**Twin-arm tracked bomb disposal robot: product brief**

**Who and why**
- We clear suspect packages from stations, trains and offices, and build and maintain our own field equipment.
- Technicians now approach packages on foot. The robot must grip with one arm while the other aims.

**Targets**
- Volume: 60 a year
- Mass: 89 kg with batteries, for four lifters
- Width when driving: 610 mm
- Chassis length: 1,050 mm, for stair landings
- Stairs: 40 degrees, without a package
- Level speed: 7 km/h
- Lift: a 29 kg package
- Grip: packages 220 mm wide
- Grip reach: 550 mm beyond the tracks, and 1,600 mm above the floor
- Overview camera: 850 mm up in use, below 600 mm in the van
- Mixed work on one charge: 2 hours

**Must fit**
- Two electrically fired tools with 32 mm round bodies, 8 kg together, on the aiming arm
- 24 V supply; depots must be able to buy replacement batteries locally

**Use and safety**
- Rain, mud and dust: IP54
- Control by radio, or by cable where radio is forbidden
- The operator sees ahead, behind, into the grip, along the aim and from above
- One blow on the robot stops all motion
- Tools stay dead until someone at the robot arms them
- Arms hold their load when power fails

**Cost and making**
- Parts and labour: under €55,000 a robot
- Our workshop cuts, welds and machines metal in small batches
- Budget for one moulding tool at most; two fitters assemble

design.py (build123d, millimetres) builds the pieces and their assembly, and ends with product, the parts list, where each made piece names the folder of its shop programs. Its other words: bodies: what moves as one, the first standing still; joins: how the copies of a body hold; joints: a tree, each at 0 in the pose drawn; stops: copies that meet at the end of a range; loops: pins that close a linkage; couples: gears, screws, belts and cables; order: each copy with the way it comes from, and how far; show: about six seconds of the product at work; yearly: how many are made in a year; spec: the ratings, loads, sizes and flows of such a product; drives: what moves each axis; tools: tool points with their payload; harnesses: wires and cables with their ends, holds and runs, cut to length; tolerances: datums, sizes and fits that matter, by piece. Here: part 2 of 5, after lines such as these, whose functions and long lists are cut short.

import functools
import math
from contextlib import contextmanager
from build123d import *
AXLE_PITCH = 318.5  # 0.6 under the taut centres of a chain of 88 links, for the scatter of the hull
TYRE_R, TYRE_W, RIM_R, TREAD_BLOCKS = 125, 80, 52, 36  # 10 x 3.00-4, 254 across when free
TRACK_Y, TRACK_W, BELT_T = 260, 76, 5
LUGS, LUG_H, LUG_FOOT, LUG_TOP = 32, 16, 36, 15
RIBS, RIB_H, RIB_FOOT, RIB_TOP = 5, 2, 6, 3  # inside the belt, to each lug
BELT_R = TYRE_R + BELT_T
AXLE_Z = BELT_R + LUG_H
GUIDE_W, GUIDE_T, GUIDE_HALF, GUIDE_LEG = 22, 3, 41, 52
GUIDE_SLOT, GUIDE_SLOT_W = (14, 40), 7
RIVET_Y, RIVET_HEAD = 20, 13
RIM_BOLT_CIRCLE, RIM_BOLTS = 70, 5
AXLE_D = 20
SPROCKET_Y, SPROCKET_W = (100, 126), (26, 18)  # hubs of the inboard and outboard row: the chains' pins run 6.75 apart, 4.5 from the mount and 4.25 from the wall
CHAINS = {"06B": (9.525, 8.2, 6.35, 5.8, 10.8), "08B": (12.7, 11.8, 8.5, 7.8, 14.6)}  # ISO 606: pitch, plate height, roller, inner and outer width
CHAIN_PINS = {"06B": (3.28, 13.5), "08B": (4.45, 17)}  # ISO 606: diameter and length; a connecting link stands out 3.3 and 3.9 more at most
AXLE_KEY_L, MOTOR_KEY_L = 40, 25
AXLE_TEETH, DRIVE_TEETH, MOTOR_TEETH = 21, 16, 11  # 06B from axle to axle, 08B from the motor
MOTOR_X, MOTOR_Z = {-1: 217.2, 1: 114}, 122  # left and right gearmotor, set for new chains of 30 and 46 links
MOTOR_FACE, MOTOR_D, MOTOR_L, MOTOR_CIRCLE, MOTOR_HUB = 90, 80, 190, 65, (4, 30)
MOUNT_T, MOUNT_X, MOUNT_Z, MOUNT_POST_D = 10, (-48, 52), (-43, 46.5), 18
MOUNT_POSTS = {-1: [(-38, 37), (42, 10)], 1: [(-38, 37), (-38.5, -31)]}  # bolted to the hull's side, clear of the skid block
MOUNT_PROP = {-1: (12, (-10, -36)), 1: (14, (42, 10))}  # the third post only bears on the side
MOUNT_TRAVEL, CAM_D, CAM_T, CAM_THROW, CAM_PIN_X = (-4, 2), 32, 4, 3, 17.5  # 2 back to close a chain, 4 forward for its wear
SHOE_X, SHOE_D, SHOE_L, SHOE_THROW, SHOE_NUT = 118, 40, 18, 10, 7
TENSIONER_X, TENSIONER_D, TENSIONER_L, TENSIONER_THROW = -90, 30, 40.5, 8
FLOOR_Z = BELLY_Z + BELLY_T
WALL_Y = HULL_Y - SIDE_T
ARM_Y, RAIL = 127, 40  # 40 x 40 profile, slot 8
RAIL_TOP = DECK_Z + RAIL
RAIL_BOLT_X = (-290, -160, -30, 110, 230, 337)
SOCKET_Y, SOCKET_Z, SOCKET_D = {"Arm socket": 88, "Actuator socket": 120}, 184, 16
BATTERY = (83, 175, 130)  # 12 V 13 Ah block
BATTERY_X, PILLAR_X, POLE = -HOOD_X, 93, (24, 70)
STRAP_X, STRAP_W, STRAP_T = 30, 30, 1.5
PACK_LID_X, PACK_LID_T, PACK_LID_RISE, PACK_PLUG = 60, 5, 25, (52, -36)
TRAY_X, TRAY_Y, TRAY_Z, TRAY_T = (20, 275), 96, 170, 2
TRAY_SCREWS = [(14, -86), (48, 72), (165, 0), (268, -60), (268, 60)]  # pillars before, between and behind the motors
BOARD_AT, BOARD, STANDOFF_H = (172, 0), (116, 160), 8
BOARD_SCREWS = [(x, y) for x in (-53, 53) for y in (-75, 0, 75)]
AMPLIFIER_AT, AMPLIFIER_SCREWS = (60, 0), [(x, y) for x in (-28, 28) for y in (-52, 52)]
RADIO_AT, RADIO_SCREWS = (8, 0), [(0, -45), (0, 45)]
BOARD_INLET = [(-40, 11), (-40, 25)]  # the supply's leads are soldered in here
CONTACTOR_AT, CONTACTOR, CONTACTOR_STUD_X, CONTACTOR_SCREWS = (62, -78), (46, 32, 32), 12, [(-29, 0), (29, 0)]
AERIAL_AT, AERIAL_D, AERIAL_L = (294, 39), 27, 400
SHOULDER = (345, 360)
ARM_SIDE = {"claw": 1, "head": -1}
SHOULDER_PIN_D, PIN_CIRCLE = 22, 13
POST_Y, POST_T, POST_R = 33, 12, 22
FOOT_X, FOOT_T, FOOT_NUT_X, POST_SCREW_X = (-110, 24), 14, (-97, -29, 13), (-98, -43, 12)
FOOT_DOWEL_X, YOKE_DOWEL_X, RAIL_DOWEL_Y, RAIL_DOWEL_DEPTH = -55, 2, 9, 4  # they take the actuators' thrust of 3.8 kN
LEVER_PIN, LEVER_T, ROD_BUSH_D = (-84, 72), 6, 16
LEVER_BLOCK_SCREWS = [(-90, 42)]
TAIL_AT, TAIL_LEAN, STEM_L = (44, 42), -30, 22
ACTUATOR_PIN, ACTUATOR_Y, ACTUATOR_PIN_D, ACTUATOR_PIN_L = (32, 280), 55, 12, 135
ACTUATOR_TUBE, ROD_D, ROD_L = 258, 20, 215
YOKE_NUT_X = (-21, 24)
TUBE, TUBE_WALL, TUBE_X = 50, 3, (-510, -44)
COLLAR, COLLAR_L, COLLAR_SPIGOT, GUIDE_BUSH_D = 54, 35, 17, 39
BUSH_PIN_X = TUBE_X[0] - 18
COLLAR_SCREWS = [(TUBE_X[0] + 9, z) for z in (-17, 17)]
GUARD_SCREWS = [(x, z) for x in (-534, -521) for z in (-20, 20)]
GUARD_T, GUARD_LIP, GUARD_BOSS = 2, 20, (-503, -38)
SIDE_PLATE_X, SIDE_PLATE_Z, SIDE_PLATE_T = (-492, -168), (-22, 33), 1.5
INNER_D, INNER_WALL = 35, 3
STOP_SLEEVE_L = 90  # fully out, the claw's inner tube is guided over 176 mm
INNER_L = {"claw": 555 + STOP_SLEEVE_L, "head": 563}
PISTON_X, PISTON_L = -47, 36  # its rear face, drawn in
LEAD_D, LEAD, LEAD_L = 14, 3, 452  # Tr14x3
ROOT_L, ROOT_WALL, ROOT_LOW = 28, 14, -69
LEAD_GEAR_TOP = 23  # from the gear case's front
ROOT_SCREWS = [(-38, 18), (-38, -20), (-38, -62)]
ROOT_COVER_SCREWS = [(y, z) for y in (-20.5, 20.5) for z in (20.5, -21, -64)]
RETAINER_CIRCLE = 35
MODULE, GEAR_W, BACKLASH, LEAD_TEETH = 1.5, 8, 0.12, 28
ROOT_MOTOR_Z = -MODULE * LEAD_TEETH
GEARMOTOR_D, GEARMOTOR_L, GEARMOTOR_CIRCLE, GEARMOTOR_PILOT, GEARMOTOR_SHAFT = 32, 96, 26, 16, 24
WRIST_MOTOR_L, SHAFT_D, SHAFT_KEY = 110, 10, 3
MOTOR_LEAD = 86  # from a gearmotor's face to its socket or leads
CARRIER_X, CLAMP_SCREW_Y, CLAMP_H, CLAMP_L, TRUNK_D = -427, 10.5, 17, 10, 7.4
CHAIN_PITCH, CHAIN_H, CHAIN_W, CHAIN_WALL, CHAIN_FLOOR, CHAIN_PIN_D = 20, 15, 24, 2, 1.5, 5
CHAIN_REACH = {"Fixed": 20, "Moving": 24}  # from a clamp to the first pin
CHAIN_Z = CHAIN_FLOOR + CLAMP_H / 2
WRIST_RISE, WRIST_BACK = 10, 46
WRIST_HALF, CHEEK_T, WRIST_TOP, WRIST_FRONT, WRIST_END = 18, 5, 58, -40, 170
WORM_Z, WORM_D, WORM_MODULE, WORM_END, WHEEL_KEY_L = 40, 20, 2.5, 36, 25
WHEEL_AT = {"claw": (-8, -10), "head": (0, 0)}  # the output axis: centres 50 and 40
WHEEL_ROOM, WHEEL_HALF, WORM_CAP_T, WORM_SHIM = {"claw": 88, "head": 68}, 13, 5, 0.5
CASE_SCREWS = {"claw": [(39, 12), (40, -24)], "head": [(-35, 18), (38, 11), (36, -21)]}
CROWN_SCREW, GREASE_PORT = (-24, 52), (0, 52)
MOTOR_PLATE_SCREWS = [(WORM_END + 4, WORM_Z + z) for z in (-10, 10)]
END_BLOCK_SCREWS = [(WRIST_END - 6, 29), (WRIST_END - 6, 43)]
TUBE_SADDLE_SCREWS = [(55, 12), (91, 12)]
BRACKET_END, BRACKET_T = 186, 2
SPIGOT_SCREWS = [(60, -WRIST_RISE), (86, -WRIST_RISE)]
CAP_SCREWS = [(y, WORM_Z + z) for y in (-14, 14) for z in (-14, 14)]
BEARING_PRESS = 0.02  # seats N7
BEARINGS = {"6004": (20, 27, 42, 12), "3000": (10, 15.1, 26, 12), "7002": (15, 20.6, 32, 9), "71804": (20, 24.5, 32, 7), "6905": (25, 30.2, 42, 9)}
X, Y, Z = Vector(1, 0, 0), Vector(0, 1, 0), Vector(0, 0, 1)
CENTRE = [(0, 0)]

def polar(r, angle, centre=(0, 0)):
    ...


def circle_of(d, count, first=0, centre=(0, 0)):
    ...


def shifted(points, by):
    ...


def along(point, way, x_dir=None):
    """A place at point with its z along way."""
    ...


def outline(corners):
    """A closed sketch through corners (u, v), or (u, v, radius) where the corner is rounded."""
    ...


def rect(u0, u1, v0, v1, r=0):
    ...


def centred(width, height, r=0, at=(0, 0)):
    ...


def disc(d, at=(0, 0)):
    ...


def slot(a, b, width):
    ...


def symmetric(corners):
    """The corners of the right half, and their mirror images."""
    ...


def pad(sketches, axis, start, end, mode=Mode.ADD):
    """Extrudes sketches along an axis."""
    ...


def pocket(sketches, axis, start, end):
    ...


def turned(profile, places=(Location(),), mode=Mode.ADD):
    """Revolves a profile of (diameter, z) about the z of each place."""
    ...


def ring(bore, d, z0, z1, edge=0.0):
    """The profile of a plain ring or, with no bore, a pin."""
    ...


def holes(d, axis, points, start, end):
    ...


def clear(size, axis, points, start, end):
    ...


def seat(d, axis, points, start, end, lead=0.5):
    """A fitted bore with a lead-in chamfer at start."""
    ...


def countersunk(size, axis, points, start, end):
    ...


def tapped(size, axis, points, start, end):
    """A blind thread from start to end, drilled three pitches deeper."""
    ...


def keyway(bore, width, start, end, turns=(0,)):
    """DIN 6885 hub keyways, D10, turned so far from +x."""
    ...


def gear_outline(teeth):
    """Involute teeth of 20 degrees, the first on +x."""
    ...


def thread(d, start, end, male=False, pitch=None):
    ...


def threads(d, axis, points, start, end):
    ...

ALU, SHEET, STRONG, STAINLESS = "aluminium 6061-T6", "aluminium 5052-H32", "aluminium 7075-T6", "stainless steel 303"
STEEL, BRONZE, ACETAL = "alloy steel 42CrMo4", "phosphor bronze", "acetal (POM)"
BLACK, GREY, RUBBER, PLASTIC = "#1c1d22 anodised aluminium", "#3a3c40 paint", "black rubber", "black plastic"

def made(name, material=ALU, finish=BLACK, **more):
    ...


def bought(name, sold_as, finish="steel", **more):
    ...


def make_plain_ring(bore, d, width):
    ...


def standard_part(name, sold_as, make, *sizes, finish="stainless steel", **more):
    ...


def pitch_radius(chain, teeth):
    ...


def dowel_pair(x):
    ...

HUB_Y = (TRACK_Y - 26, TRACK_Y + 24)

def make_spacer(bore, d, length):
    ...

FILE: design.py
@made("Sprocket shim", "stainless steel 304", "stainless steel")
def make_sprocket_shim():
    return make_plain_ring(20.5, 26, WALL_Y - SPROCKET_Y[1] - SPROCKET_W[1])


@made("Sprocket spacer", ALU, "aluminium")
def make_sprocket_spacer():
    """It takes the place of the outboard sprocket on the front axles."""
    with BuildPart() as part:
        turned(ring(AXLE_D + 0.1, 32, 0, SPROCKET_W[1], 0.5))
        keyway(AXLE_D, 6, 0, SPROCKET_W[1], (0, 180))
    return part.part


@bought("Axle seal", "radial shaft seal 25x42x7", RUBBER, material="rubber NBR", grams=12)
def make_axle_seal():
    with BuildPart() as part:
        turned([(38, 0), (42, 0), (42, 7), (27, 7), (25, 4), (25, 2), (28, 2), (29, 5), (38, 5)])
    return part.part


def make_sprocket(chain, teeth, bore, hub, middle, keys):
    """Its teeth lie at z = middle."""
    _, height, roller, inner, _ = CHAINS[chain]
    r, step, half = pitch_radius(chain, teeth), 360 / teeth, inner / 2 - 0.3
    root, tip = r - roller / 2 - 0.1, r + 0.4 * roller
    shape = [(root, -0.63), (root, -0.37), (r, -0.17), (tip, -0.05), (tip, 0.05), (r, 0.17)]
    with BuildPart() as part:
        turned(ring(0, bore + 13, 0, hub, 0.5))
        turned(ring(0, 2 * r - height, middle - half - 1, middle + half + 1))
        pad(outline([polar(radius, (k + a) * step) for k in range(teeth) for radius, a in shape]), "z", middle - half, middle + half)
        holes(bore, "z", CENTRE, 0, hub)
        keyway(bore, 6, 0, hub, (0, 180)[:keys])
    return part.part


def sprocket(name, chain, teeth, bore, hub, middle=None, keys=2):
    sold_as = f"sprocket {chain}, {teeth} teeth, hub {hub} long, bore {bore} with {'two keyways' if keys == 2 else 'keyway'}"
    return standard_part(f"{name} sprocket", sold_as, make_sprocket, chain, teeth, bore, hub, middle or hub / 2, keys, finish="steel", material="steel C45")


def make_chain(chain, centres, *teeth):
    """A roller chain round a sprocket at the origin and another on +x; its plates are drawn as two bands"""
    pitch, height, roller, inner, outer = CHAINS[chain]
    pin, over_pins = CHAIN_PINS[chain]
    big, small = (pitch_radius(chain, n) for n in teeth)
    lean = math.degrees(math.acos((big - small) / centres))

    def loop(out):
        a = [polar(big + out, angle) for angle in (lean, 180, -lean)]
        b = [polar(small + out, angle, (centres, 0)) for angle in (-lean, 0, lean)]
        return Face(Wire([Edge.make_three_point_arc(*a), Edge.make_line(a[2], b[0]), Edge.make_three_point_arc(*b), Edge.make_line(b[2], a[0])]))

    run = [polar(k * pitch, lean - 90, polar(big, lean)) for k in range(3, int(centres / pitch) - 2)]
    with BuildPart() as part:
        for side in (-1, 1):
            pad(loop(height / 2) - loop(-height / 2), "z", side * inner / 2, side * outer / 2)
        pad([disc(roller, (x, side * y)) for x, y in run for side in (-1, 1)], "z", -inner / 2, inner / 2)
        pad([disc(pin, (x, side * y)) for x, y in run for side in (-1, 1)], "z", -over_pins / 2, over_pins / 2)
    return part.part


def make_motor_chain(side):
    return make_chain("08B", math.hypot(AXLE_PITCH - MOTOR_X[side], AXLE_Z - MOTOR_Z), DRIVE_TEETH, MOTOR_TEETH)


@bought("Axle chain", "roller chain 06B, 838 mm long", "blackened steel", material="steel C45", grams=345)
def make_axle_chain():
    return make_chain("06B", AXLE_PITCH, AXLE_TEETH, AXLE_TEETH)


@bought("Left motor chain", "roller chain 08B, 381 mm long", "blackened steel", material="steel C45", grams=265)
def make_left_motor_chain():
    return make_motor_chain(-1)


@bought("Right motor chain", "roller chain 08B, 584 mm long", "blackened steel", material="steel C45", grams=405)
def make_right_motor_chain():
    return make_motor_chain(1)


@made("Chain shoe", ACETAL, "white plastic")
def make_chain_shoe():
    """An eccentric under the upper run of a rear axle chain. From outside the hull a key in its stud turns it up, and a nut clamps it."""
    with BuildPart() as part:
        turned(ring(0, SHOE_D, 0, SHOE_L, 0.5))
        holes(8.2, "z", [(SHOE_THROW, 0)], 0, SHOE_L)
        pocket(centred(13.1, 16, 3.5, (SHOE_THROW, 0)), "z", SHOE_L - SHOE_NUT, SHOE_L)
    return part.part


@made("Chain cam", "stainless steel 304", "stainless steel")
def make_chain_cam():
    """It lies under a bolt of the motor mount and covers its slot; turned by a pin in its small hole, it pushes off a dowel and tensions the motor chain."""
    with BuildPart() as part:
        pad(disc(CAM_D, (CAM_THROW, 0)) - disc(8.2) - disc(4, (CAM_THROW + 10, 0)), "z", 0, CAM_T)
    return part.part


@made("Chain tensioner", ACETAL, "white plastic")
def make_chain_tensioner():
    """An eccentric shoe, drawn at its lowest for a new chain; as the chain wears it is turned up and clamped."""
    with BuildPart() as part:
        turned(ring(0, TENSIONER_D, 0, TENSIONER_L, 0.5))
        clear(6, "z", [(TENSIONER_THROW, 0)], 0, TENSIONER_L)
    return part.part


MOTOR_SCREWS = circle_of(MOTOR_CIRCLE, 4, 45)
MOTOR_TIP = MOTOR_HUB[1] - 0.3
DRIVE_MOTOR = "DC servo motor 24 V, 1000 W for 10 minutes, with planetary gear 15:1, 37 N m at 245 rpm, holding brake and encoder"


@bought("Drive motor", DRIVE_MOTOR, "black paint", grams=4300, threads=threads(6, "z", MOTOR_SCREWS, 0, -12))
def make_drive_motor():
    with BuildPart() as part:
        turned([(0, -MOTOR_L), (70, -MOTOR_L), (70, 20 - MOTOR_L), (MOTOR_D, 20 - MOTOR_L), (MOTOR_D, -66), (74, -66), (74, -60), (MOTOR_D, -60),
                (MOTOR_D, 0), (50, 0), (50, 3), (19.1, 3), (19.1, -30), (0, -30)])
        pad(rect(-130, -84, -12, 12, 2).rotate(Axis.Z, 90), "x", -46, -30)  # terminal box
        holes(6, "z", MOTOR_SCREWS, 0, -12)
    return part.part


@bought("Drive motor shaft", DRIVE_MOTOR, grams=130, threads=threads(6, "z", CENTRE, MOTOR_TIP, MOTOR_TIP - 16))
def make_drive_motor_shaft():
    """Its key bears 82 MPa at 37 N m, and the sprocket is screwed against its shoulder."""
    with BuildPart() as part:
        turned([(0, -30), (25, -30), (25, MOTOR_HUB[0]), (18.97, MOTOR_HUB[0]), (18.97, MOTOR_TIP - 0.3), (18.4, MOTOR_TIP), (0, MOTOR_TIP)])
        pad(centred(6, MOTOR_KEY_L, 3, (0, (MOTOR_HUB[0] + MOTOR_TIP) / 2)), "x", 6, 12)
        holes(6, "z", CENTRE, MOTOR_TIP - 16, MOTOR_TIP)
    return part.part


@bought("End washer", "countersunk shaft end washer 6.6x25x4", "zinc steel", material="steel C45")
def make_end_washer():
    with BuildPart() as part:
        turned(ring(0, 25, 0, 4, 0.4))
        countersunk(6, "z", CENTRE, 4, 0)
    return part.part


def make_motor_mount(side):
    """y = 0 is the motor's face. Three posts reach between the chains to the hull's side; the belly carries nothing of it."""
    face, wall = side * MOUNT_T, side * (WALL_Y - MOTOR_FACE)
    with BuildPart() as part:
        pad(rect(*MOUNT_X, *MOUNT_Z, 8), "y", 0, face)
        pad([disc(MOUNT_POST_D, p) for p in MOUNT_POSTS[side]] + [disc(*MOUNT_PROP[side])], "y", face, wall)
        seat(50, "y", CENTRE, 0, face)
        countersunk(6, "y", MOTOR_SCREWS, face, 0)
        tapped(8, "y", MOUNT_POSTS[side], wall, wall - side * 20)
    return part.part


@made("Left motor mount", ALU, "aluminium")
def make_left_motor_mount():
    return make_motor_mount(-1)


@made("Right motor mount", ALU, "aluminium")
def make_right_motor_mount():
    return make_motor_mount(1)


WHEEL = "pneumatic wheel 10 x 3.00-4 (254 x 80) on a split steel rim, keyed bore 20"


@bought("Tyre", WHEEL, "#2b2b2d rubber", material="rubber NR", grams=950)
def make_tyre():
    w = TYRE_W / 2
    outside = [(2 * RIM_R, 27), (2 * RIM_R + 20, 27), (148, w - 3, 6), (164, w - 2), (166, w), (172, w), (174, w - 1), (224, w - 1, 30),
               (2 * TYRE_R, w - 8, 6), (2 * TYRE_R, RIVET_Y + 7.5), (2 * TYRE_R - 9, RIVET_Y + 6), (2 * TYRE_R - 9, RIVET_Y - 6), (2 * TYRE_R, RIVET_Y - 7.5)]
    inside = [(2 * TYRE_R - 22, w - 8, 16), (150, w - 8, 10), (2 * RIM_R + 16, 21), (2 * RIM_R, 21)]
    flip = lambda rows: [(r[0], -r[1], *r[2:]) for r in reversed(rows)]
    half = [(TYRE_R + 2, w + 2), (TYRE_R - 24, w + 2), (TYRE_R - 22, w - 3), (TYRE_R - 12, w - 5), (TYRE_R - 4, w - 13)]
    sipe = Solid.extrude(Plane.XZ.offset(-2) * outline(half + flip(half)), -4 * Y)
    with BuildPart() as part:
        turned(outside + flip(outside) + flip(inside) + inside)
        add([Rot(0, 0, 360 * (k + 0.5) / TREAD_BLOCKS) * sipe for k in range(TREAD_BLOCKS)], mode=Mode.SUBTRACT)
    return part.part


@bought("Rim", WHEEL, "#15181f paint", grams=850, threads=threads(8, "z", circle_of(RIM_BOLT_CIRCLE, RIM_BOLTS), 3, -9))
def make_rim():
    d = 2 * RIM_R
    lip = [(d - 10, 3, 4), (d - 4, 29, 3), (d + 14, 29), (d + 20, 33), (d + 23, 31), (d + 16, 27), (d, 27)]
    with BuildPart() as part:
        turned([(AXLE_D, HUB_Y[1] - TRACK_Y), (32, HUB_Y[1] - TRACK_Y), (32, 3, 2), *lip, *[(r[0], -r[1], *r[2:]) for r in reversed(lip)],
                (32, -3, 2), (32, HUB_Y[0] - TRACK_Y), (AXLE_D + 1, HUB_Y[0] - TRACK_Y), (AXLE_D, HUB_Y[0] - TRACK_Y + 0.5)])
        pad([disc(14, p) for p in circle_of(RIM_BOLT_CIRCLE, RIM_BOLTS)], "z", -9, -3)  # weld nuts
        pad(disc(8, polar(38, 36)), "z", 3, 24)  # valve
        holes(8, "z", circle_of(RIM_BOLT_CIRCLE, RIM_BOLTS), -9, 3)
        keyway(AXLE_D, 6, -30, 30)
    return part.part


def track_station(lug):
    """A place on the belt's outer face, so many lugs on from the middle of the upper run, with z pointing out."""
    half_loop = 2 * AXLE_PITCH + math.pi * BELT_R
    turns, run = divmod(2 * half_loop * lug / LUGS + AXLE_PITCH, half_loop)
    wrapped = math.degrees(max(run - 2 * AXLE_PITCH, 0) / BELT_R)
    return Rot(0, 180 * turns, 0) * Pos(min(run - AXLE_PITCH, AXLE_PITCH), 0, 0) * Rot(0, wrapped, 0) * Pos(0, 0, BELT_R)


GUIDE_STATIONS = [track_station(k) for k in range(0, LUGS, 2)]


@made("Track", "rubber NR", "#33322f rubber")
def make_track(holed=True):
    """Over its ribs it is 25 mm shorter than the way round the free tyres, so that pumping them up tensions it and beds the ribs in the tread."""
    # The cord plies in the belt are not drawn
    ends = (-AXLE_PITCH, 0), (AXLE_PITCH, 0)
    tooth = lambda half: Solid.extrude(Plane.XZ.offset(TRACK_W / 2) * outline(symmetric(half)), Y * TRACK_W)
    lug, rib = tooth([(LUG_FOOT / 2, -2), (LUG_TOP / 2, LUG_H, 2)]), tooth([(RIB_FOOT / 2, 0.5 - BELT_T), (RIB_TOP / 2, -BELT_T - RIB_H)])
    with BuildPart() as part:
        pad(slot(*ends, 2 * BELT_R) - slot(*ends, 2 * TYRE_R), "y", -TRACK_W / 2, TRACK_W / 2)
        add([track_station(k + 0.5) * lug for k in range(LUGS)])
        add([track_station(k / RIBS) * rib for k in range(LUGS * RIBS) if k % (2 * RIBS)])
        if holed:
            turned(ring(0, 4.2, -BELT_T - 1, 1), [s * Pos(0, y, 0) for s in GUIDE_STATIONS for y in (-RIVET_Y, RIVET_Y)], Mode.SUBTRACT)
    return part.part


@made("Track guide", SHEET)
def make_track_guide():
    """A strap across the belt whose two slotted fingers straddle the tyres."""
    t, inner, outer = GUIDE_T, GUIDE_HALF, GUIDE_HALF + GUIDE_T
    with BuildPart() as part:
        pad(outline(symmetric([(inner, 0, t), (inner, -GUIDE_LEG), (outer, -GUIDE_LEG), (outer, t, 2 * t)])), "x", -GUIDE_W / 2, GUIDE_W / 2)
        pad(slot((0, GUIDE_W / 2 - GUIDE_LEG), (0, GUIDE_W), GUIDE_W), "y", -outer, outer, Mode.INTERSECT)
        pocket(slot((0, -GUIDE_SLOT[0]), (0, -GUIDE_SLOT[1]), GUIDE_SLOT_W), "y", -outer, outer)
        holes(4.2, "z", [(0, -RIVET_Y), (0, RIVET_Y)], 0, t)
    return part.part


# ======== Supply and electronics


@bought("Battery", "sealed lead-acid battery 12 V 13 Ah with M6 studs", "dark grey plastic", grams=4700)
def make_battery():
    with BuildPart() as part:
        pad(centred(*BATTERY[:2], 4), "z", 0, BATTERY[2])
        turned([(0, 0), (14, 0), (14, 3), (6, 3), (6, 11), (0, 11)], [Pos(POLE[0], s * POLE[1], BATTERY[2]) for s in (-1, 1)])
    return part.part


@made("Battery tray", ACETAL, PLASTIC)
def make_battery_tray():
    with BuildPart() as part:
        pad(centred(2 * PILLAR_X + 20, BATTERY[1] + 20, 6) - centred(2 * BATTERY[0] + 1, BATTERY[1] + 2 * STRAP_T + 1, 3), "z", 0, 8)
        holes(6, "z", [(-PILLAR_X, 0), (PILLAR_X, 0)], 0, 8)
    return part.part


PILLAR_L = STRAP_T + BATTERY[2] + 2.5 - 8


@made("Battery pillar", ALU, "aluminium")
def make_battery_pillar():
    with BuildPart() as part:
        turned(ring(0, 14, 0, PILLAR_L, 0.5))
        tapped(5, "z", CENTRE, 0, 12)
        tapped(5, "z", CENTRE, PILLAR_L, PILLAR_L - 12)
    return part.part


@made("Battery pad", "rubber EPDM", RUBBER)
def make_battery_pad():
    with BuildPart() as part:
        pad(centred(2 * BATTERY[0] - 6, 30, 2), "z", 0, 3)
    return part.part


TRAY_NUTS = shifted(AMPLIFIER_SCREWS, AMPLIFIER_AT) + shifted(CONTACTOR_SCREWS, CONTACTOR_AT)
FUSE_SCREWS = [(-34, 0), (34, 0)]
PACK_LID_SCREWS = [(-PACK_LID_X, 0), (PACK_LID_X, 0)]
BAR_Z = FLOOR_Z + 8 + PILLAR_L
PACK_LID_Z = BAR_Z + 6 + PACK_LID_RISE


@made("Battery bar", ALU, "aluminium")
def make_battery_bar():
    with BuildPart() as part:
        pad(centred(2 * PILLAR_X + 16, 30, 6), "z", 0, 6)
        clear(5, "z", [(-PILLAR_X, 0), (PILLAR_X, 0)], 0, 6)
        holes(4, "z", FUSE_SCREWS + PACK_LID_SCREWS, 0, 6)
    return part.part


@made("Pack lid", ACETAL, PLASTIC)
def make_pack_lid():
    """It covers poles and fuse, and leaves the plug free."""
    x, y = PACK_PLUG
    with BuildPart() as part:
        pad(centred(2 * BATTERY[0], BATTERY[1], 4) - rect(x - 4, 2 * x, y - 22, y + 22, 4), "z", 0, PACK_LID_T)
        clear(4, "z", PACK_LID_SCREWS, 0, PACK_LID_T)
    return part.part


@bought("Lid spacer", "nylon spacer 4.3x10x25", "white plastic", material="PA6")
def make_lid_spacer():
    return make_plain_ring(4.3, 10, PACK_LID_RISE)


@bought("Pack strap", "battery carrying strap: two bands of webbing 30 and a handle", PLASTIC, material="PA6", flexible=True)
def make_pack_strap():
    top, half, t = PACK_LID_Z + PACK_LID_T + STRAP_T, BATTERY[1] / 2, STRAP_T
    arch = [(STRAP_X + STRAP_W / 2, top), (STRAP_X + 6, top), (STRAP_X - 6, top + 8)]
    with BuildPart() as part:
        for x in (-STRAP_X, STRAP_X):
            pad(rect(-half - t, half + t, FLOOR_Z, top, t) - rect(-half, half, FLOOR_Z + t, top - t), "x", x - STRAP_W / 2, x + STRAP_W / 2)
        pad(outline(symmetric(arch[::-1] + shifted(arch, (0, t)))), "y", -STRAP_W / 2, STRAP_W / 2)
    return part.part


@bought("Main fuse", "MIDI fuse 80 A 32 V in a holder with M5 studs", "red plastic", grams=45)
def make_main_fuse():
    with BuildPart() as part:
        pad(centred(80, 22, 4), "z", 0, 5)
        pad(centred(52, 22, 2), "z", 5, 12)
        pad([disc(5, (x, 0)) for x in (-15, 15)], "z", 12, 20)
        clear(4, "z", FUSE_SCREWS, 0, 5)
    return part.part


CONTACTOR_STUDS, FUSE_NUT_H = [(-CONTACTOR_STUD_X, 0), (CONTACTOR_STUD_X, 0)], 3
PANEL_BUSH = [thread(SOCKET_D, (0, 0, 0), (0, 0, -13), True, 2)]  # such parts have a fine thread and a nut of their own


@bought("Contactor", "sealed DC contactor 48 V 100 A, coil 24 V 3 W, M6 studs", PLASTIC, grams=130,
        threads=[thread(6, (*CONTACTOR_STUDS[0], CONTACTOR[2]), (*CONTACTOR_STUDS[0], CONTACTOR[2] + 12), True)])
def make_contactor():
    length, width, height = CONTACTOR
    with BuildPart() as part:
        pad(centred(length, width, 3), "z", 0, height)
        pad(slot(*CONTACTOR_SCREWS, 11), "z", 0, 4)
        pad([disc(6, p) for p in CONTACTOR_STUDS], "z", height, height + 12)
        clear(4, "z", CONTACTOR_SCREWS, 0, 4)
    return part.part


@bought("Service fuse", "mini blade fuse 5 A 32 V in a stud-mounted holder, M6", "orange plastic", grams=12, threads=threads(6, "z", CENTRE, 0, FUSE_NUT_H))
def make_service_fuse():
    """It sits on the contactor's live stud, ahead of the only thin lead that the contactor doesn't cut."""
    with BuildPart() as part:
        pad(slot((0, 0), (0, 20), 11) - disc(6), "z", 0, FUSE_NUT_H)
        pad(rect(-8, 8, 17, 27, 1), "z", -12, 8)
    return part.part


@bought("Stop switch", "sealed emergency stop switch 24 V 3 A, latching, two break contacts, M16 bush", "yellow plastic", grams=30,
        threads=[*PANEL_BUSH, thread(8, (0, 0, 26), (0, 0, 34), True)])
def make_stop_switch():
    with BuildPart() as part:
        turned([(0, -28), (14, -28), (14, -13), (SOCKET_D, -13), (SOCKET_D, 0), (28, 0), (28, 4), (18, 8), (18, 26), (8, 26), (8, 34), (0, 34)])
    return part.part


@bought("Stop button", "mushroom head 40, M8", "red plastic", material="PA6", threads=threads(8, "z", CENTRE, 26, 34))
def make_stop_button():
    """It stands out of the tail, behind the shoulders and the raised anti-flip bar, where a palm can strike it."""
    with BuildPart() as part:
        turned([(0, 34), (8, 34), (8, 26), (18, 26), (20, 33), (40, 35), (40, 41, 4), (16, 44, 20), (0, 44)])
    return part.part


@bought("Power switch", "sealed latching push switch 24 V 3 A, backlit, M16 bush", "stainless steel", grams=20, threads=PANEL_BUSH)
def make_power_switch():
    with BuildPart() as part:
        turned([(0, -22), (14, -22), (14, -13), (SOCKET_D, -13), (SOCKET_D, 0), (22, 0), (20, 2), (13, 2), (13, 5, 1), (0, 5)])
    return part.part


@bought("Arming switch", "sealed key switch 24 V 4 A, key free only when open, M16 bush", "nickel", grams=35, threads=PANEL_BUSH)
def make_arming_switch():
    with BuildPart() as part:
        turned([(0, -22), (14, -22), (14, -13), (SOCKET_D, -13), (SOCKET_D, 0), (22, 0), (22, 8), (19, 10), (0, 10)])
        pocket(centred(8, 2), "z", -4, 10)
    return part.part


@made("Electronics tray", SHEET, "aluminium")
def make_electronics_tray():
    (front, back), (x, y) = TRAY_X, TRAY_SCREWS[0]
    with BuildPart() as part:
        pad(outline([(front, TRAY_Y, 6), (front, y + 10, 3), (x - 7, y + 10, 6), (x - 7, -TRAY_Y, 6), (back, -TRAY_Y, 6), (back, TRAY_Y, 6)]), "z", 0, TRAY_T)
        clear(4, "z", TRAY_SCREWS, 0, TRAY_T)
        holes(5.4, "z", TRAY_NUTS, 0, TRAY_T)
        pocket([centred(80, 45, 8, (BOARD_AT[0], s * 42)) for s in (-1, 1)], "z", 0, TRAY_T)
        holes(4.2, "z", shifted(BOARD_SCREWS, BOARD_AT), 0, TRAY_T)
    return part.part


@made("Tray pillar", ALU, "aluminium")
def make_tray_pillar():
    length = TRAY_Z - FLOOR_Z
    with BuildPart() as part:
        turned(ring(0, 10, 0, length, 0.5))
        tapped(4, "z", CENTRE, 0, 10)
        tapped(4, "z", CENTRE, length, length - 10)
    return part.part


@made("Control board", "FR4", "green")
def make_control_board():
    with BuildPart() as part:
        pad(centred(*BOARD, 3), "z", 0, 1.6)
        holes(3.2, "z", BOARD_SCREWS, 0, 1.6)
        holes(4.4, "z", BOARD_INLET, 0, 1.6)
    return part.part


AMPLIFIER_STUDS, OUTLET_STUDS = [(-14, -30), (-4, 22)], [(16, 10), (16, 26)]  # minus and plus
AMPLIFIER_UNIT = "dual motor controller 24 V 2 x 90 A with battery current limit, CAN, encoder inputs, brake outputs and a fused 40 A outlet"


@bought("Drive amplifier", AMPLIFIER_UNIT, "blue paint", grams=450)
def make_drive_amplifier():
    with BuildPart() as part:
        pad(centred(68, 116, 3), "z", 0, 8)
        pad(centred(64, 92, 3), "z", 8, 22)
        pad([disc(5, p) for p in AMPLIFIER_STUDS + OUTLET_STUDS], "z", 22, 30)
        clear(4, "z", AMPLIFIER_SCREWS, 0, 8)
    return part.part


@bought("Radio", "radio unit 12 V 6 W: 900 MHz data, 2.4 GHz video, two-way audio, tether modem", "aluminium", grams=420, threads=threads(5, "z", RADIO_SCREWS, 0, 9))
def make_radio():
    with BuildPart() as part:
        pad(centred(56, 120, 4), "z", 0, 30)
        pocket([centred(3, 70, 0, (x, 0)) for x in range(-21, 22, 7)], "z", 26, 30)
        holes(5, "z", RADIO_SCREWS, 0, 9)
    return part.part


@bought("Aerial socket", "sealed bulkhead adapter, N socket to SMA, M16 bush", "nickel", grams=45,
        threads=[thread(16, (0, 0, 0), (0, 0, -15), True, 2), thread(16, (0, 0, 3), (0, 0, 14), True, 1.06)])
def make_aerial_socket():
    with BuildPart() as part:
        turned([(0, -15), (16, -15), (16, 0), (30, 0), (30, 3), (16, 3), (16, 14), (0, 14)])
    return part.part


@bought("Aerial", "dual-band antenna 900 MHz and 2.4 GHz in a radome, N plug", PLASTIC, grams=280, threads=[thread(16, (0, 0, 3), (0, 0, 16), pitch=1.06)])
def make_aerial():
    with BuildPart() as part:
        turned([(0, 16), (16, 16), (16, 3), (34, 3), (34, 30), (AERIAL_D, 34), (AERIAL_D, AERIAL_L, 3), (0, AERIAL_L)])
    return part.part


def make_panel_socket(coupling):
    with BuildPart() as part:
        turned([(0, -13), (SOCKET_D, -13), (SOCKET_D, 0), (24, 0), (24, 3), (coupling, 3), (coupling, 8), (0, 8)])
    return part.part


SOCKETS = {"Arm socket": (17, "17 poles, 3.6 A"), "Actuator socket": (17, "8 poles, 14 A, coded for the actuators"),
           "Charging socket": (12, "power, 4 poles, 12 A, with cap"), "Tether socket": (12, "4 poles, with cap")}
for socket_name, (socket_size, socket_poles) in SOCKETS.items():
    bought(socket_name, f"sealed panel socket M{socket_size}, {socket_poles}, M16 bush", "nickel", grams=30, threads=PANEL_BUSH)(
        functools.partial(make_panel_socket, socket_size))


# ======== Shoulder

POST_LOW = RAIL_TOP - SHOULDER[1]
POST_SCREWS = [(x, POST_LOW + FOOT_T / 2) for x in POST_SCREW_X]
TAIL_SCREWS = [polar(r, -TAIL_LEAN, TAIL_AT) for r in (-5, 5)]
ROOT_BACK = TUBE_X[1] + ROOT_L


@made("Post foot")
def make_post_foot():
    with BuildPart() as part:
        pad(rect(*FOOT_X, -POST_Y, POST_Y, 2), "z", 0, FOOT_T)
        holes(5, "z", dowel_pair(FOOT_DOWEL_X), 0, FOOT_T)
        holes(11, "z", [(RAIL_BOLT_X[-1] - SHOULDER[0], 0)], 0, FOOT_T)  # the way to the rail's last screw
        countersunk(8, "z", [(x, 0) for x in FOOT_NUT_X], FOOT_T, 0)
        for side in (-1, 1):
            tapped(6, "y", [(x, FOOT_T / 2) for x in POST_SCREW_X], side * POST_Y, side * (POST_Y - 15))
    return part.part


PIN_SCREWS = circle_of(PIN_CIRCLE, 3, 60)

def make_shoulder_post(side):
    """Its inner face, at y = 0, has the socket for the shoulder pin; its toe spreads 170 N m over three close-fitting screws."""
    face, toe = side * POST_T, FOOT_X[0] + 2
    with BuildPart() as part:
        pad(outline([(POST_R, POST_LOW), (POST_R, POST_R, POST_R), (-POST_R, POST_R, POST_R), (-POST_R, POST_LOW + 26, 10),
                     (toe, POST_LOW + FOOT_T, 3), (toe, POST_LOW)]), "y", 0, face)
        pocket(rect(-7, 7, -68, -24, 4), "y", side * (POST_T - 5), face)
        seat(SHOULDER_PIN_D, "y", CENTRE, 0, side * 6)
        countersunk(4, "y", PIN_SCREWS, face, 0)
        holes(6.1, "y", POST_SCREWS, 0, face)
    return part.part


@made("Left shoulder post")
def make_left_shoulder_post():
    return make_shoulder_post(-1)


@made("Right shoulder post")
def make_right_shoulder_post():
    return make_shoulder_post(1)


@made("Shoulder pin", STAINLESS, "stainless steel")
def make_shoulder_pin():
    half = POST_Y + 6
    with BuildPart() as part:
        turned(ring(0, SHOULDER_PIN_D - 0.1, -half, half, 0.5))
        for side in (-1, 1):
            tapped(4, "z", PIN_SCREWS, side * half, side * (half - 8))
    return part.part


def make_flanged_bush(bore, d, length, flange_d, flange_t):
    """It is pressed in from z = 0 downward."""
    with BuildPart() as part:
        turned([(bore, -length), (d - 0.6, -length), (d + 0.04, 0.6 - length), (d + 0.04, 0), (flange_d, 0), (flange_d, flange_t),
                (bore + 0.6, flange_t), (bore, flange_t - 0.3)])
    return part.part


@made("Shoulder bush", BRONZE, "bronze")
def make_shoulder_bush():
    return make_flanged_bush(SHOULDER_PIN_D, 25, LEVER_T, 32, 1.7)


def make_lever_plate(side):
    """Welded to the outer tube, then reamed in line with its twin; y = 0 is its inner face."""
    face = side * LEVER_T
    with BuildPart() as part:
        pad(outline([(-165, -19, 4), (-165, 19, 4), (-112, 19, 10), (-98, 87, 13), (-72, 87, 13), (-56, 36, 16), (16, 30, 14), (52, 60, 8), (62, 40, 8),
                     (24, 8, 10), (22, -20, 20), (-12, -28, 8), (-12, -76, 6), (-112, -76, 4), (-108, -66, 4), (-76, -56, 24), (-68, -19, 10)]), "y", 0, face)
        seat(25, "y", CENTRE, face, 0)
        seat(ROD_BUSH_D, "y", [LEVER_PIN], face, 0)
        clear(5, "y", ROOT_SCREWS + LEVER_BLOCK_SCREWS, 0, face)
        countersunk(4, "y", TAIL_SCREWS, face, 0)
    return part.part


@made("Left lever plate")
def make_left_lever_plate():
    return make_lever_plate(-1)


@made("Right lever plate")
def make_right_lever_plate():
    return make_lever_plate(1)


@made("Lever block")
def make_lever_block():
    with BuildPart() as part:
        pad(outline([(-109, 29, 2), (-98, 86, 12), (-73, 86, 12), (-73, 29, 2)]), "y", -TUBE / 2, TUBE / 2)
        holes(ACTUATOR_PIN_D + 0.2, "y", [LEVER_PIN], -TUBE, TUBE)
        for side in (-1, 1):
            tapped(5, "y", LEVER_BLOCK_SCREWS, side * TUBE / 2, side * (TUBE / 2 - 12))
    return part.part


@made("Tail bar")
def make_tail_bar():
    with BuildPart() as part:
        pad(centred(20, TUBE), "z", -6, 6)
        clear(8, "z", CENTRE, -6, 6)
        for side in (-1, 1):
            tapped(4, "y", [(-5, 0), (5, 0)], side * TUBE / 2, side * (TUBE / 2 - 12))
    return part.part


@made("Buffer stem")
def make_buffer_stem():
    """It carries the buffer that takes the blow if the robot rolls over."""
    with BuildPart() as part:
        turned(ring(8, 18, 0, STEM_L, 0.5))
    return part.part


@made("Actuator yoke")
def make_actuator_yoke():
    """Origin on its pin; each actuator's lug lies between two prongs."""
    low, half = RAIL_TOP - ACTUATOR_PIN[1], ACTUATOR_PIN_L / 2
    with BuildPart() as part:
        pad(outline([(-31, low), (10, low), (10, 10, 10), (-10, 10, 6), (-31, low + 9)]), "y", -half, half)
        pocket(centred(80, 72), "z", low + 9, 11)
        pad(rect(0, 36, -RAIL / 2, RAIL / 2), "z", low, low + 9)
        pocket([rect(-16, 20, y - 6.2, y + 6.2, 4.5) for y in (-ACTUATOR_Y, ACTUATOR_Y)], "z", low, 11)
        holes(ACTUATOR_PIN_D, "y", CENTRE, -half, half)
        countersunk(8, "z", [(x, 0) for x in YOKE_NUT_X], low + 9, low)
        holes(5, "z", dowel_pair(YOKE_DOWEL_X), low, low + 9)
    return part.part


@made("Actuator pin", "stainless steel 420", "stainless steel")
def make_actuator_pin():
    """Hardened: the rods bend it to 550 MPa at most, against a yield of 1200."""
    half = ACTUATOR_PIN_L / 2
    with BuildPart() as part:
        turned(ring(0, ACTUATOR_PIN_D - 0.06, -half, half, 0.5))
        for side in (-1, 1):
            tapped(6, "z", CENTRE, side * half, side * (half - 12))
    return part.part


@made("Rod bush", BRONZE, "bronze")
def make_rod_bush():
    return make_flanged_bush(ACTUATOR_PIN_D + 0.05, ROD_BUSH_D, LEVER_T - 0.2, 20, ACTUATOR_Y - 12.2 - TUBE / 2 - LEVER_T)


ACTUATOR = "linear actuator 24 V 5 A, 3.3 kN, stroke 152, ball screw with holding brake, limit switches and potentiometer"


@bought("Actuator", ACTUATOR, "aluminium", grams=1350)
def make_actuator():
    """Origin on the rear pin, x along the rod; the motor lies above the screw."""
    with BuildPart() as part:
        pad(rect(-21, 21, -20, 63, 19), "x", 13, 138)
        pocket(outline([(112, 64), (118, 22), (139, 20), (139, 64)]), "y", -22, 22)
        pocket(rect(-23, 23, -22, 65, 20) - rect(-20.4, 20.4, -19.4, 62.4, 18.4), "x", 30, 31)  # gear case seam
        pad(slot((0, 0), (14, 0), 21), "y", -6, 6)
        turned([(0, 130), (36, 130), (36, ACTUATOR_TUBE - 18), (39, ACTUATOR_TUBE - 18), (39, ACTUATOR_TUBE, 2), (0, ACTUATOR_TUBE)], [along((0, 0, 0), X)])
        holes(ROD_D + 0.1, "x", CENTRE, 56, ACTUATOR_TUBE)
        holes(6, "x", [(y, z) for y in (-13, 13) for z in (8, 36)], 13, 16)
        holes(ACTUATOR_PIN_D, "y", CENTRE, -6, 6)
    return part.part


@bought("Actuator rod", ACTUATOR, "chrome", grams=300)
def make_actuator_rod():
    with BuildPart() as part:
        turned([(0, -ROD_L), (ROD_D, -ROD_L), (ROD_D, -12), (24, -12), (24, 12, 2), (0, 12)], [along((0, 0, 0), X)])
        holes(ACTUATOR_PIN_D, "y", CENTRE, -13, 13)
    return part.part


# ======== Telescope

CLAMP_SCREWS = [(0, -CLAMP_SCREW_Y), (0, CLAMP_SCREW_Y)]
BORE = TUBE - 2 * TUBE_WALL


@made("Outer tube")
def make_outer_tube():
    with BuildPart() as part:
        pad(centred(TUBE, TUBE, 3) - centred(BORE, BORE), "x", *TUBE_X)
        clear(4, "y", COLLAR_SCREWS, -TUBE, TUBE)
        holes(3, "z", shifted(CLAMP_SCREWS, (CARRIER_X, 0)), 0, TUBE)
    return part.part


@made("Collar")
def make_collar():
    front, back, spigot = TUBE_X[0] - COLLAR_L, TUBE_X[0] + COLLAR_SPIGOT, BORE - 0.4
    with BuildPart() as part:
        pad(centred(COLLAR, COLLAR, 5), "x", front, TUBE_X[0])
        pad(centred(spigot, spigot, 1), "x", TUBE_X[0], back)
        seat(GUIDE_BUSH_D, "x", CENTRE, back, front + 2)
        holes(INNER_D + 1, "x", CENTRE, front, back)
        holes(5, "z", [(BUSH_PIN_X, 0)], -COLLAR, 0)
        for side in (-1, 1):
            tapped(4, "y", COLLAR_SCREWS, side * spigot / 2, side * (BORE / 2 - 6.2))
            tapped(3, "y", GUARD_SCREWS, side * COLLAR / 2, side * (COLLAR / 2 - 7))
    return part.part


@made("Collar guard", SHEET)
def make_collar_guard():
    """A pair of them carries the rest under the collar."""
    front, (x, z) = TUBE_X[0] - COLLAR_L + 2, GUARD_BOSS
    with BuildPart() as part:
        pad(outline([(front, 26, 2), (front, z + 4, 6), (x - 14, z - 10, 6), (x + 10, z - 10, 9), (x + 10, z + 10, 9), (TUBE_X[0] - 2, z + 10, 2), (TUBE_X[0] - 2, 26, 2)]),
            "y", -GUARD_T / 2, GUARD_T / 2)
        clear(3, "y", GUARD_SCREWS, -GUARD_T, GUARD_T)
        clear(8, "y", [GUARD_BOSS], -GUARD_T, GUARD_T)
    return part.part


@made("Collar rest", ACETAL, PLASTIC)
def make_collar_rest():
    """It takes knocks from below, and its lip shields the inner tube where it enters."""
    front, top, (x, z) = TUBE_X[0] - COLLAR_L, -COLLAR / 2, GUARD_BOSS
    with BuildPart() as part:
        pad(outline([(front - GUARD_LIP, top), (front - GUARD_LIP, top - 4, 2), (front + 4, top - 4, 12), (x - 14, z - 9, 6), (x + 9, z - 9, 8), (x + 9, top)]), "y", top, -top)
        for side in (-1, 1):
            tapped(8, "y", [GUARD_BOSS], side * top, side * (top + 17))
    return part.part


@made("Side plate", SHEET)
def make_side_plate():
    """It stands above the outer tube, and keeps the energy chain on it."""
    (front, back), (low, top) = SIDE_PLATE_X, SIDE_PLATE_Z
    with BuildPart() as part:
        pad(outline([(front, low, 6), (back, low, 2), (back, top, 2), (front, top, 34)]), "y", -SIDE_PLATE_T / 2, SIDE_PLATE_T / 2)
    return part.part


@made("Guide bush", ACETAL, PLASTIC)
def make_guide_bush():
    length = COLLAR_L + COLLAR_SPIGOT - 2
    with BuildPart() as part:
        turned(ring(INNER_D + 0.3, GUIDE_BUSH_D + 0.08, 0, length, 0.5))
        holes(5.2, "x", [(0, TUBE_X[0] + COLLAR_SPIGOT - BUSH_PIN_X)], 0, GUIDE_BUSH_D)  # a pin keeps it from creeping out
    return part.part


def make_inner_tube(length):
    """x = 0 is its rear end."""
    with BuildPart() as part:
        pad(disc(INNER_D) - disc(INNER_D - 2 * INNER_WALL), "x", -length, 0)
        clear(5, "y", [(-PISTON_L / 2, 0)] + [(x - WRIST_BACK - length, 0) for x, _ in SPIGOT_SCREWS], -INNER_D, INNER_D)
    return part.part


@made("Claw inner tube", STRONG)
def make_claw_inner_tube():
    return make_inner_tube(INNER_L["claw"])


@made("Head inner tube")
def make_head_inner_tube():
    return make_inner_tube(INNER_L["head"])


@made("Stop sleeve", ALU, "aluminium")
def make_stop_sleeve():
    return make_spacer(INNER_D + 0.3, 42, STOP_SLEEVE_L)


PISTON_HALF = BORE / 2 - 0.2


@made("Guide block", ACETAL, "white plastic")
def make_guide_block():
    """It slides in the outer tube and keeps the inner one from turning."""
    with BuildPart() as part:
        pad(centred(2 * PISTON_HALF, 2 * PISTON_HALF, 3), "x", -PISTON_L, 0)
        holes(20, "x", [(y, PISTON_HALF + 9.2) for _, y in CLAMP_SCREWS], -PISTON_L, 0)  # it passes under the carrier clamp's screws
        seat(INNER_D + 0.2, "x", CENTRE, -PISTON_L, 0)
        for side in (-1, 1):
            holes(12, "y", [(-PISTON_L / 2, 0)], side * (PISTON_HALF - 0.5), side * TUBE)
            countersunk(5, "y", [(-PISTON_L / 2, 0)], side * (PISTON_HALF - 0.5), 0)
    return part.part


LEAD_KEY_Z = LEAD_GEAR_TOP - 4.7
LEAD_SET = "lead screw Tr14x3 with machined end and bronze nut"


@bought("Lead screw", LEAD_SET, material="steel C45", grams=450, threads=threads(5, "z", CENTRE, LEAD_GEAR_TOP - 0.5, LEAD_GEAR_TOP - 12))
def make_lead_screw():
    end, floor = LEAD_GEAR_TOP - 0.5, LEAD_GEAR_TOP - 12
    with BuildPart() as part:
        turned([(0, -LEAD_L), (LEAD_D - 3, -LEAD_L), (LEAD_D, 1.5 - LEAD_L), (LEAD_D, 0), (10, 0), (10, end), (5, end), (5, floor), (0, floor)])
        pocket(centred(3, 8, 1.5, (0, LEAD_KEY_Z)), "x", 3.2, 6)
    return part.part


@bought("Lead nut", LEAD_SET, "bronze", material=BRONZE, threads=[t for s in (-1, 1) for t in threads(5, "y", [(-PISTON_L / 2, 0)], s * 14.4, s * 7.8)])
def make_lead_nut():
    with BuildPart() as part:
        pad(disc(INNER_D - 2 * INNER_WALL - 0.1) - disc(LEAD_D + 0.1), "x", -PISTON_L, 0)
        for side in (-1, 1):
            holes(5, "y", [(-PISTON_L / 2, 0)], side * 7.8, side * 15)
    return part.part


def root_outline():
    return rect(-TUBE / 2, TUBE / 2, ROOT_LOW, TUBE / 2, 1)


@made("Root gear case")
def make_root_gear_case():
    front, floor, motor = TUBE_X[1], TUBE_X[1] + ROOT_WALL, (0, ROOT_MOTOR_Z)
    with BuildPart() as part:
        pad(root_outline(), "x", front, ROOT_BACK)
        pocket(disc(46.4) + disc(46.4, motor), "x", floor, ROOT_BACK)
        seat(26, "x", CENTRE, front, front + BEARINGS["3000"][3])  # 1800 N of thrust count as 1.5 kN against its static rating of 3.2
        holes(21, "x", CENTRE, front, floor)
        seat(GEARMOTOR_PILOT, "x", [motor], front, floor)
        countersunk(3, "x", circle_of(GEARMOTOR_CIRCLE, 4, 0, motor), floor, front)
        holes(3, "x", circle_of(RETAINER_CIRCLE, 4), front, floor)
        tapped(3, "x", ROOT_COVER_SCREWS, ROOT_BACK, ROOT_BACK - 7)
        for side in (-1, 1):
            tapped(5, "y", ROOT_SCREWS, side * TUBE / 2, side * (TUBE / 2 - 12))
    return part.part


@made("Root cover")
def make_root_cover():
    with BuildPart() as part:
        pad(root_outline(), "x", ROOT_BACK, ROOT_BACK + 2)
        clear(3, "x", ROOT_COVER_SCREWS, ROOT_BACK, ROOT_BACK + 2)
    return part.part


@made("Bearing retainer", ALU, "aluminium")
def make_bearing_retainer():
    with BuildPart() as part:
        pad(centred(BORE - 0.6, BORE - 0.6, 3) - disc(21), "x", PISTON_X, TUBE_X[1])
        countersunk(3, "x", circle_of(RETAINER_CIRCLE, 4), PISTON_X, TUBE_X[1])
    return part.part


def make_gear(teeth, bore, key_width=0, hub=None):
    """Teeth from z = 0; hub is (diameter, top)."""
    top = hub[1] if hub else GEAR_W
    with BuildPart() as part:
        pad(gear_outline(teeth), "z", 0, GEAR_W)
        if hub:
            pad(disc(hub[0]), "z", GEAR_W, top)
        seat(bore, "z", CENTRE, top, 0, 0.3)
        if key_width:
            keyway(bore, key_width, 0, top)
    return part.part


@made("Lead gear", STEEL, "steel")
def make_lead_gear():
    return make_gear(LEAD_TEETH, 10, 3, (15, 11))


@made("Lead pinion", STEEL, "steel")
def make_lead_pinion():
    return make_gear(LEAD_TEETH, SHAFT_D, SHAFT_KEY)


SOCKET_R = 13


def make_gearmotor(length, socket):
    with BuildPart() as part:
        turned([(0, -length), (GEARMOTOR_D, -length, 1), (GEARMOTOR_D, -42), (GEARMOTOR_D - 2, -41), (GEARMOTOR_D, -40), (GEARMOTOR_D, 0),
                (GEARMOTOR_PILOT - 0.04, 0), (GEARMOTOR_PILOT - 0.04, 2), (SHAFT_D + 0.1, 2), (SHAFT_D + 0.1, -14), (0, -14)])
        holes(3, "z", circle_of(GEARMOTOR_CIRCLE, 4), 0, -7)
        if socket:  # the flat for its 4-pole socket
            pocket(centred(8, 14, 0, (0, -MOTOR_LEAD)), "x", SOCKET_R, GEARMOTOR_D)
    return part.part


def make_gearmotor_shaft():
    with BuildPart() as part:
        turned(ring(0, SHAFT_D - 0.03, -14, GEARMOTOR_SHAFT, 0.4))
        pad(centred(SHAFT_KEY, 16, SHAFT_KEY / 2, (0, 15.5)), "x", 4, 6.2)
    return part.part


# Brushless servo gearmotors; each knows its joint's place at switch-on, and limits its own current
GEARMOTORS = {"Telescope gearmotor": ("70 W, 23:1, 1.8 N m, sealed M8 socket", GEARMOTOR_L, 390),
              "Wrist gearmotor": ("70 W, 196:1, 12 N m, sealed leads, brake", WRIST_MOTOR_L, 460),
              "Grip gearmotor": ("70 W, 66:1, 5 N m, socket", GEARMOTOR_L, 390),
              "Turning gearmotor": ("30 W flat motor, 411:1, 8 N m, socket, brake", GEARMOTOR_L, 390)}
for motor_name, (motor_rating, motor_length, motor_grams) in GEARMOTORS.items():
    motor_unit = f"planetary servo gearmotor 32 mm, 24 V {motor_rating}, absolute multi-turn encoder and CAN driver"
    bought(motor_name, motor_unit, "black paint", grams=motor_grams, threads=threads(3, "z", circle_of(GEARMOTOR_CIRCLE, 4), 0, -7))(
        functools.partial(make_gearmotor, motor_length, "socket" in motor_rating))
    bought(f"{motor_name} shaft", motor_unit, grams=23)(make_gearmotor_shaft)


ENERGY_CHAIN = "energy chain 15 x 24, pitch 20, 34 links, with both end brackets"


def chain_cheeks(pin_x, root_x, outer):
    """The pair of side plates round a pin: the inner pair carries it, the outer pair snaps over it."""
    half = CHAIN_W / 2
    cheek = disc(CHAIN_H, (pin_x, 0)) + rect(*sorted((pin_x, root_x)), -CHAIN_H / 2, CHAIN_H / 2)
    for s in (-1, 1):
        if outer:
            pad(cheek - disc(CHAIN_PIN_D + 0.2, (pin_x, 0)), "y", s * (half - CHAIN_WALL + 0.2), s * half)
        else:
            pad(cheek, "y", s * (half - 2 * CHAIN_WALL), s * (half - CHAIN_WALL))
            pad(disc(CHAIN_PIN_D, (pin_x, 0)), "y", s * (half - CHAIN_WALL), s * half)


@bought("Energy chain link", ENERGY_CHAIN, PLASTIC, material="PA6")
def make_energy_chain_link():
    # The stops that limit a link's swing are not drawn
    middle, inside = CHAIN_PITCH / 2, CHAIN_W - 4 * CHAIN_WALL
    with BuildPart() as part:
        pad(centred(CHAIN_W, CHAIN_H), "x", middle - 2, middle + 2)
        pad(centred(inside - 1, CHAIN_H), "x", middle - 5, middle + 5)
        pocket(centred(inside, CHAIN_H - 2 * CHAIN_FLOOR), "x", 0, CHAIN_PITCH)
        chain_cheeks(0, middle, False)
        chain_cheeks(CHAIN_PITCH, middle, True)
    return part.part


def make_chain_end(end):
    """Origin in the bore of the clamp whose screws hold its foot."""
    reach = CHAIN_REACH[end]
    with BuildPart() as part:
        pad(rect(-CLAMP_L / 2, reach - 10, -14.5, 14.5, 1), "z", -CHAIN_Z, CHAIN_FLOOR - CHAIN_Z)
        pad([rect(reach - 14, reach - 10, *sorted((s * CHAIN_W / 2, s * (CHAIN_W / 2 - 2 * CHAIN_WALL)))) for s in (-1, 1)], "z", -CHAIN_Z, CHAIN_H / 2)
        chain_cheeks(reach, reach - 10, end == "Fixed")
        clear(3, "z", CLAMP_SCREWS, -CHAIN_Z, 0)
    return part.part


for chain_end in CHAIN_REACH:
    bought(f"{chain_end} chain end", ENERGY_CHAIN, PLASTIC, material="PA6")(functools.partial(make_chain_end, chain_end))


@made("Carrier clamp")
def make_carrier_clamp():
    """The strain relief at an end of an energy chain; one of its screws draws the slit shut."""
    with BuildPart() as part:
        pad(rect(-14.5, 14.5, 0, CLAMP_H, 1) - disc(TRUNK_D, (0, CLAMP_H / 2)) - centred(16, 1.5, 0, (8, CLAMP_H / 2)), "x", -CLAMP_L / 2, CLAMP_L / 2)
        clear(3, "z", CLAMP_SCREWS, 0, CLAMP_H)
    return part.part


# ======== Wrist module

WRIST_LOW = WORM_Z - WRIST_HALF
WRIST_NOSE = {name: x + WRIST_FRONT for name, (x, _) in WHEEL_AT.items()}
WRIST_BELLY = {"claw": [(WRIST_BACK, -28), (15, -57, 40), (-55, -57, 47), (-55, 8, 20), (WRIST_NOSE["claw"], 18, 10), (WRIST_NOSE["claw"], WRIST_TOP)],
               "head": [(WRIST_BACK, -28), (8, -37, 30), (WRIST_FRONT, -37, 38), (WRIST_FRONT, WRIST_TOP)]}
CHEEK_Y = WRIST_HALF + CHEEK_T
CHEEK_SCREWS = {name: [*own, CROWN_SCREW, *MOTOR_PLATE_SCREWS, *END_BLOCK_SCREWS, *TUBE_SADDLE_SCREWS] for name, own in CASE_SCREWS.items()}
SLEEVE_LEAD = (WORM_END + 8 + MOTOR_LEAD, 0)


def worm_square(r=0):
    return centred(2 * WRIST_HALF, 2 * WRIST_HALF, r, (0, WORM_Z))


def make_wrist_case(name):
    """It is filled with gear grease through the port over the worm."""
    spigot, nose = INNER_D - 2 * INNER_WALL - 0.35, WRIST_NOSE[name]
    with BuildPart() as part:
        pad(outline([*WRIST_BELLY[name], (WORM_END, WRIST_TOP), (WORM_END, WRIST_LOW - 2), (WRIST_BACK, WRIST_LOW - 2)]), "y", -WRIST_HALF, WRIST_HALF)
        pad(disc(spigot, (0, -WRIST_RISE)), "x", WRIST_BACK, WRIST_BACK + 48)
        holes(WHEEL_ROOM[name], "y", [WHEEL_AT[name]], -WRIST_HALF, WRIST_HALF)
        for mouth in (nose, WORM_END):
            seat(32 - BEARING_PRESS, "x", [(0, WORM_Z)], mouth, 0)  # one bore for the 7002 and the 71804, held in by cap and motor plate
        tapped(4, "x", CAP_SCREWS, nose, nose + 8)
        holes(5, "y", SPIGOT_SCREWS, -WRIST_HALF, WRIST_HALF)
        holes(5, "y", [GREASE_PORT], 0, WRIST_HALF)
        holes(4, "y", [CROWN_SCREW], -WRIST_HALF, WRIST_HALF)
        for side in (-1, 1):
            tapped(4, "y", CASE_SCREWS[name], side * WRIST_HALF, side * (WRIST_HALF - 9))
    return part.part


def make_wrist_cheek(name, side):
    inner, outer, boss, axis = side * WRIST_HALF, side * CHEEK_Y, side * WHEEL_HALF, WHEEL_AT[name]
    with BuildPart() as part:
        pad(outline([(*WRIST_BELLY[name][0], 8), *WRIST_BELLY[name][1:], (WRIST_END, WRIST_TOP), (WRIST_END, WRIST_LOW, 3), (98, WRIST_LOW, 6.5), (98, -28, 10)]), "y", inner, outer)
        pad(disc(WHEEL_ROOM[name] - 0.06, axis), "y", boss, inner)
        seat(42 - BEARING_PRESS, "y", [axis], boss, boss + side * 9)  # 6905
        holes(37, "y", [axis], boss, outer)
        if name == "claw":
            pocket(disc(WHEEL_ROOM[name] - 8, axis) - disc(52, axis), "y", boss, inner)  # a store of grease
        countersunk(4, "y", CHEEK_SCREWS[name], outer, inner)
        countersunk(5, "y", SPIGOT_SCREWS + [GREASE_PORT] * (side > 0), outer, inner)
    return part.part


for arm_name in ARM_SIDE:
    made(f"{arm_name.title()} wrist case")(functools.partial(make_wrist_case, arm_name))
    made(f"Left {arm_name} cheek")(functools.partial(make_wrist_cheek, arm_name, -1))
    made(f"Right {arm_name} cheek")(functools.partial(make_wrist_cheek, arm_name, 1))


@made("Tube saddle")
def make_tube_saddle():
    """Bonded onto the inner tube, it ties both cheeks to it."""
    with BuildPart() as part:
        pad(rect(-WRIST_HALF, WRIST_HALF, 3, 17) - disc(INNER_D + 0.1, (0, -WRIST_RISE)), "x", WRIST_BACK + 3, WRIST_BACK + 51)
        for side in (-1, 1):
            tapped(4, "y", TUBE_SADDLE_SCREWS, side * WRIST_HALF, side * (WRIST_HALF - 9))
    return part.part


@made("Worm cap", ALU, GREY)
def make_worm_cap():
    with BuildPart() as part:
        pad(centred(2 * CHEEK_Y - 2, 2 * WRIST_HALF, 3, (0, WORM_Z)), "x", WRIST_FRONT - WORM_CAP_T, WRIST_FRONT)
        holes(27, "x", [(0, WORM_Z)], WRIST_FRONT - 1, WRIST_FRONT)
        clear(4, "x", CAP_SCREWS, WRIST_FRONT - WORM_CAP_T, WRIST_FRONT)
    return part.part


@made("Wrist motor plate")
def make_wrist_motor_plate():
    with BuildPart() as part:
        pad(worm_square(), "x", WORM_END, WORM_END + 8)
        seat(GEARMOTOR_PILOT, "x", [(0, WORM_Z)], WORM_END + 8, WORM_END)
        countersunk(3, "x", circle_of(GEARMOTOR_CIRCLE, 4, 0, (0, WORM_Z)), WORM_END, WORM_END + 8)
        for side in (-1, 1):
            tapped(4, "y", MOTOR_PLATE_SCREWS, side * WRIST_HALF, side * (WRIST_HALF - 8.2))
    return part.part


@bought("Worm shim", "shim ring 27x31.5x0.5", material="steel C45")
def make_worm_shim():
    """Chosen to preload the worm's bearings."""
    return make_plain_ring(27, 31.5, WORM_SHIM)


@made("Motor sleeve", "aluminium 6063-T6")
def make_motor_sleeve():
    """Its slot lets the motor go in with its leads on."""
    with BuildPart() as part:
        pad(worm_square() - centred(33, 33, 0, (0, WORM_Z)), "x", WORM_END + 8, WRIST_END - 12)
        pocket(slot(SLEEVE_LEAD, (WRIST_END, 0), 7), "z", WORM_Z, WRIST_TOP)
    return part.part


@made("Chain bracket", SHEET)
def make_chain_bracket():
    """It carries the energy chain's moving end, and closes the slot of the motor sleeve."""
    with BuildPart() as part:
        pad(rect(SLEEVE_LEAD[0], BRACKET_END, -15, 15, 2) - disc(10.2, SLEEVE_LEAD), "z", WRIST_TOP, WRIST_TOP + BRACKET_T)
        clear(3, "z", shifted(CLAMP_SCREWS, (WRIST_END - 6, 0)), WRIST_TOP, WRIST_TOP + BRACKET_T)
    return part.part


def make_grommet(bore, hole, wall, flange):
    with BuildPart() as part:
        turned([(hole - 2, -wall), (hole - 0.05, -wall), (hole - 0.05, 0), (flange, 0), (flange, 0.8), (bore + 1.6, 0.8), (bore, -0.5)])
    return part.part


@bought("Lead grommet", "silicone grommet for a hole of 7", RUBBER, material="silicone")
def make_lead_grommet():
    return make_grommet(4.4, 7, 1.5, 10)


@bought("Plate grommet", "silicone membrane grommet for a hole of 12", RUBBER, material="silicone")
def make_plate_grommet():
    return make_grommet(5, 12, 4, 16)


@made("Wrist end block")
def make_wrist_end_block():
    with BuildPart() as part:
        pad(worm_square(), "x", WRIST_END - 12, WRIST_END)
        pad(centred(32.8, 32.8, 2, (0, WORM_Z)), "x", WRIST_END - 15, WRIST_END - 12)
        tapped(3, "z", shifted(CLAMP_SCREWS, (WRIST_END - 6, 0)), WRIST_TOP, WRIST_TOP - 7)
        for side in (-1, 1):
            tapped(4, "y", END_BLOCK_SCREWS, side * WRIST_HALF, side * (WRIST_HALF - 9))
    return part.part
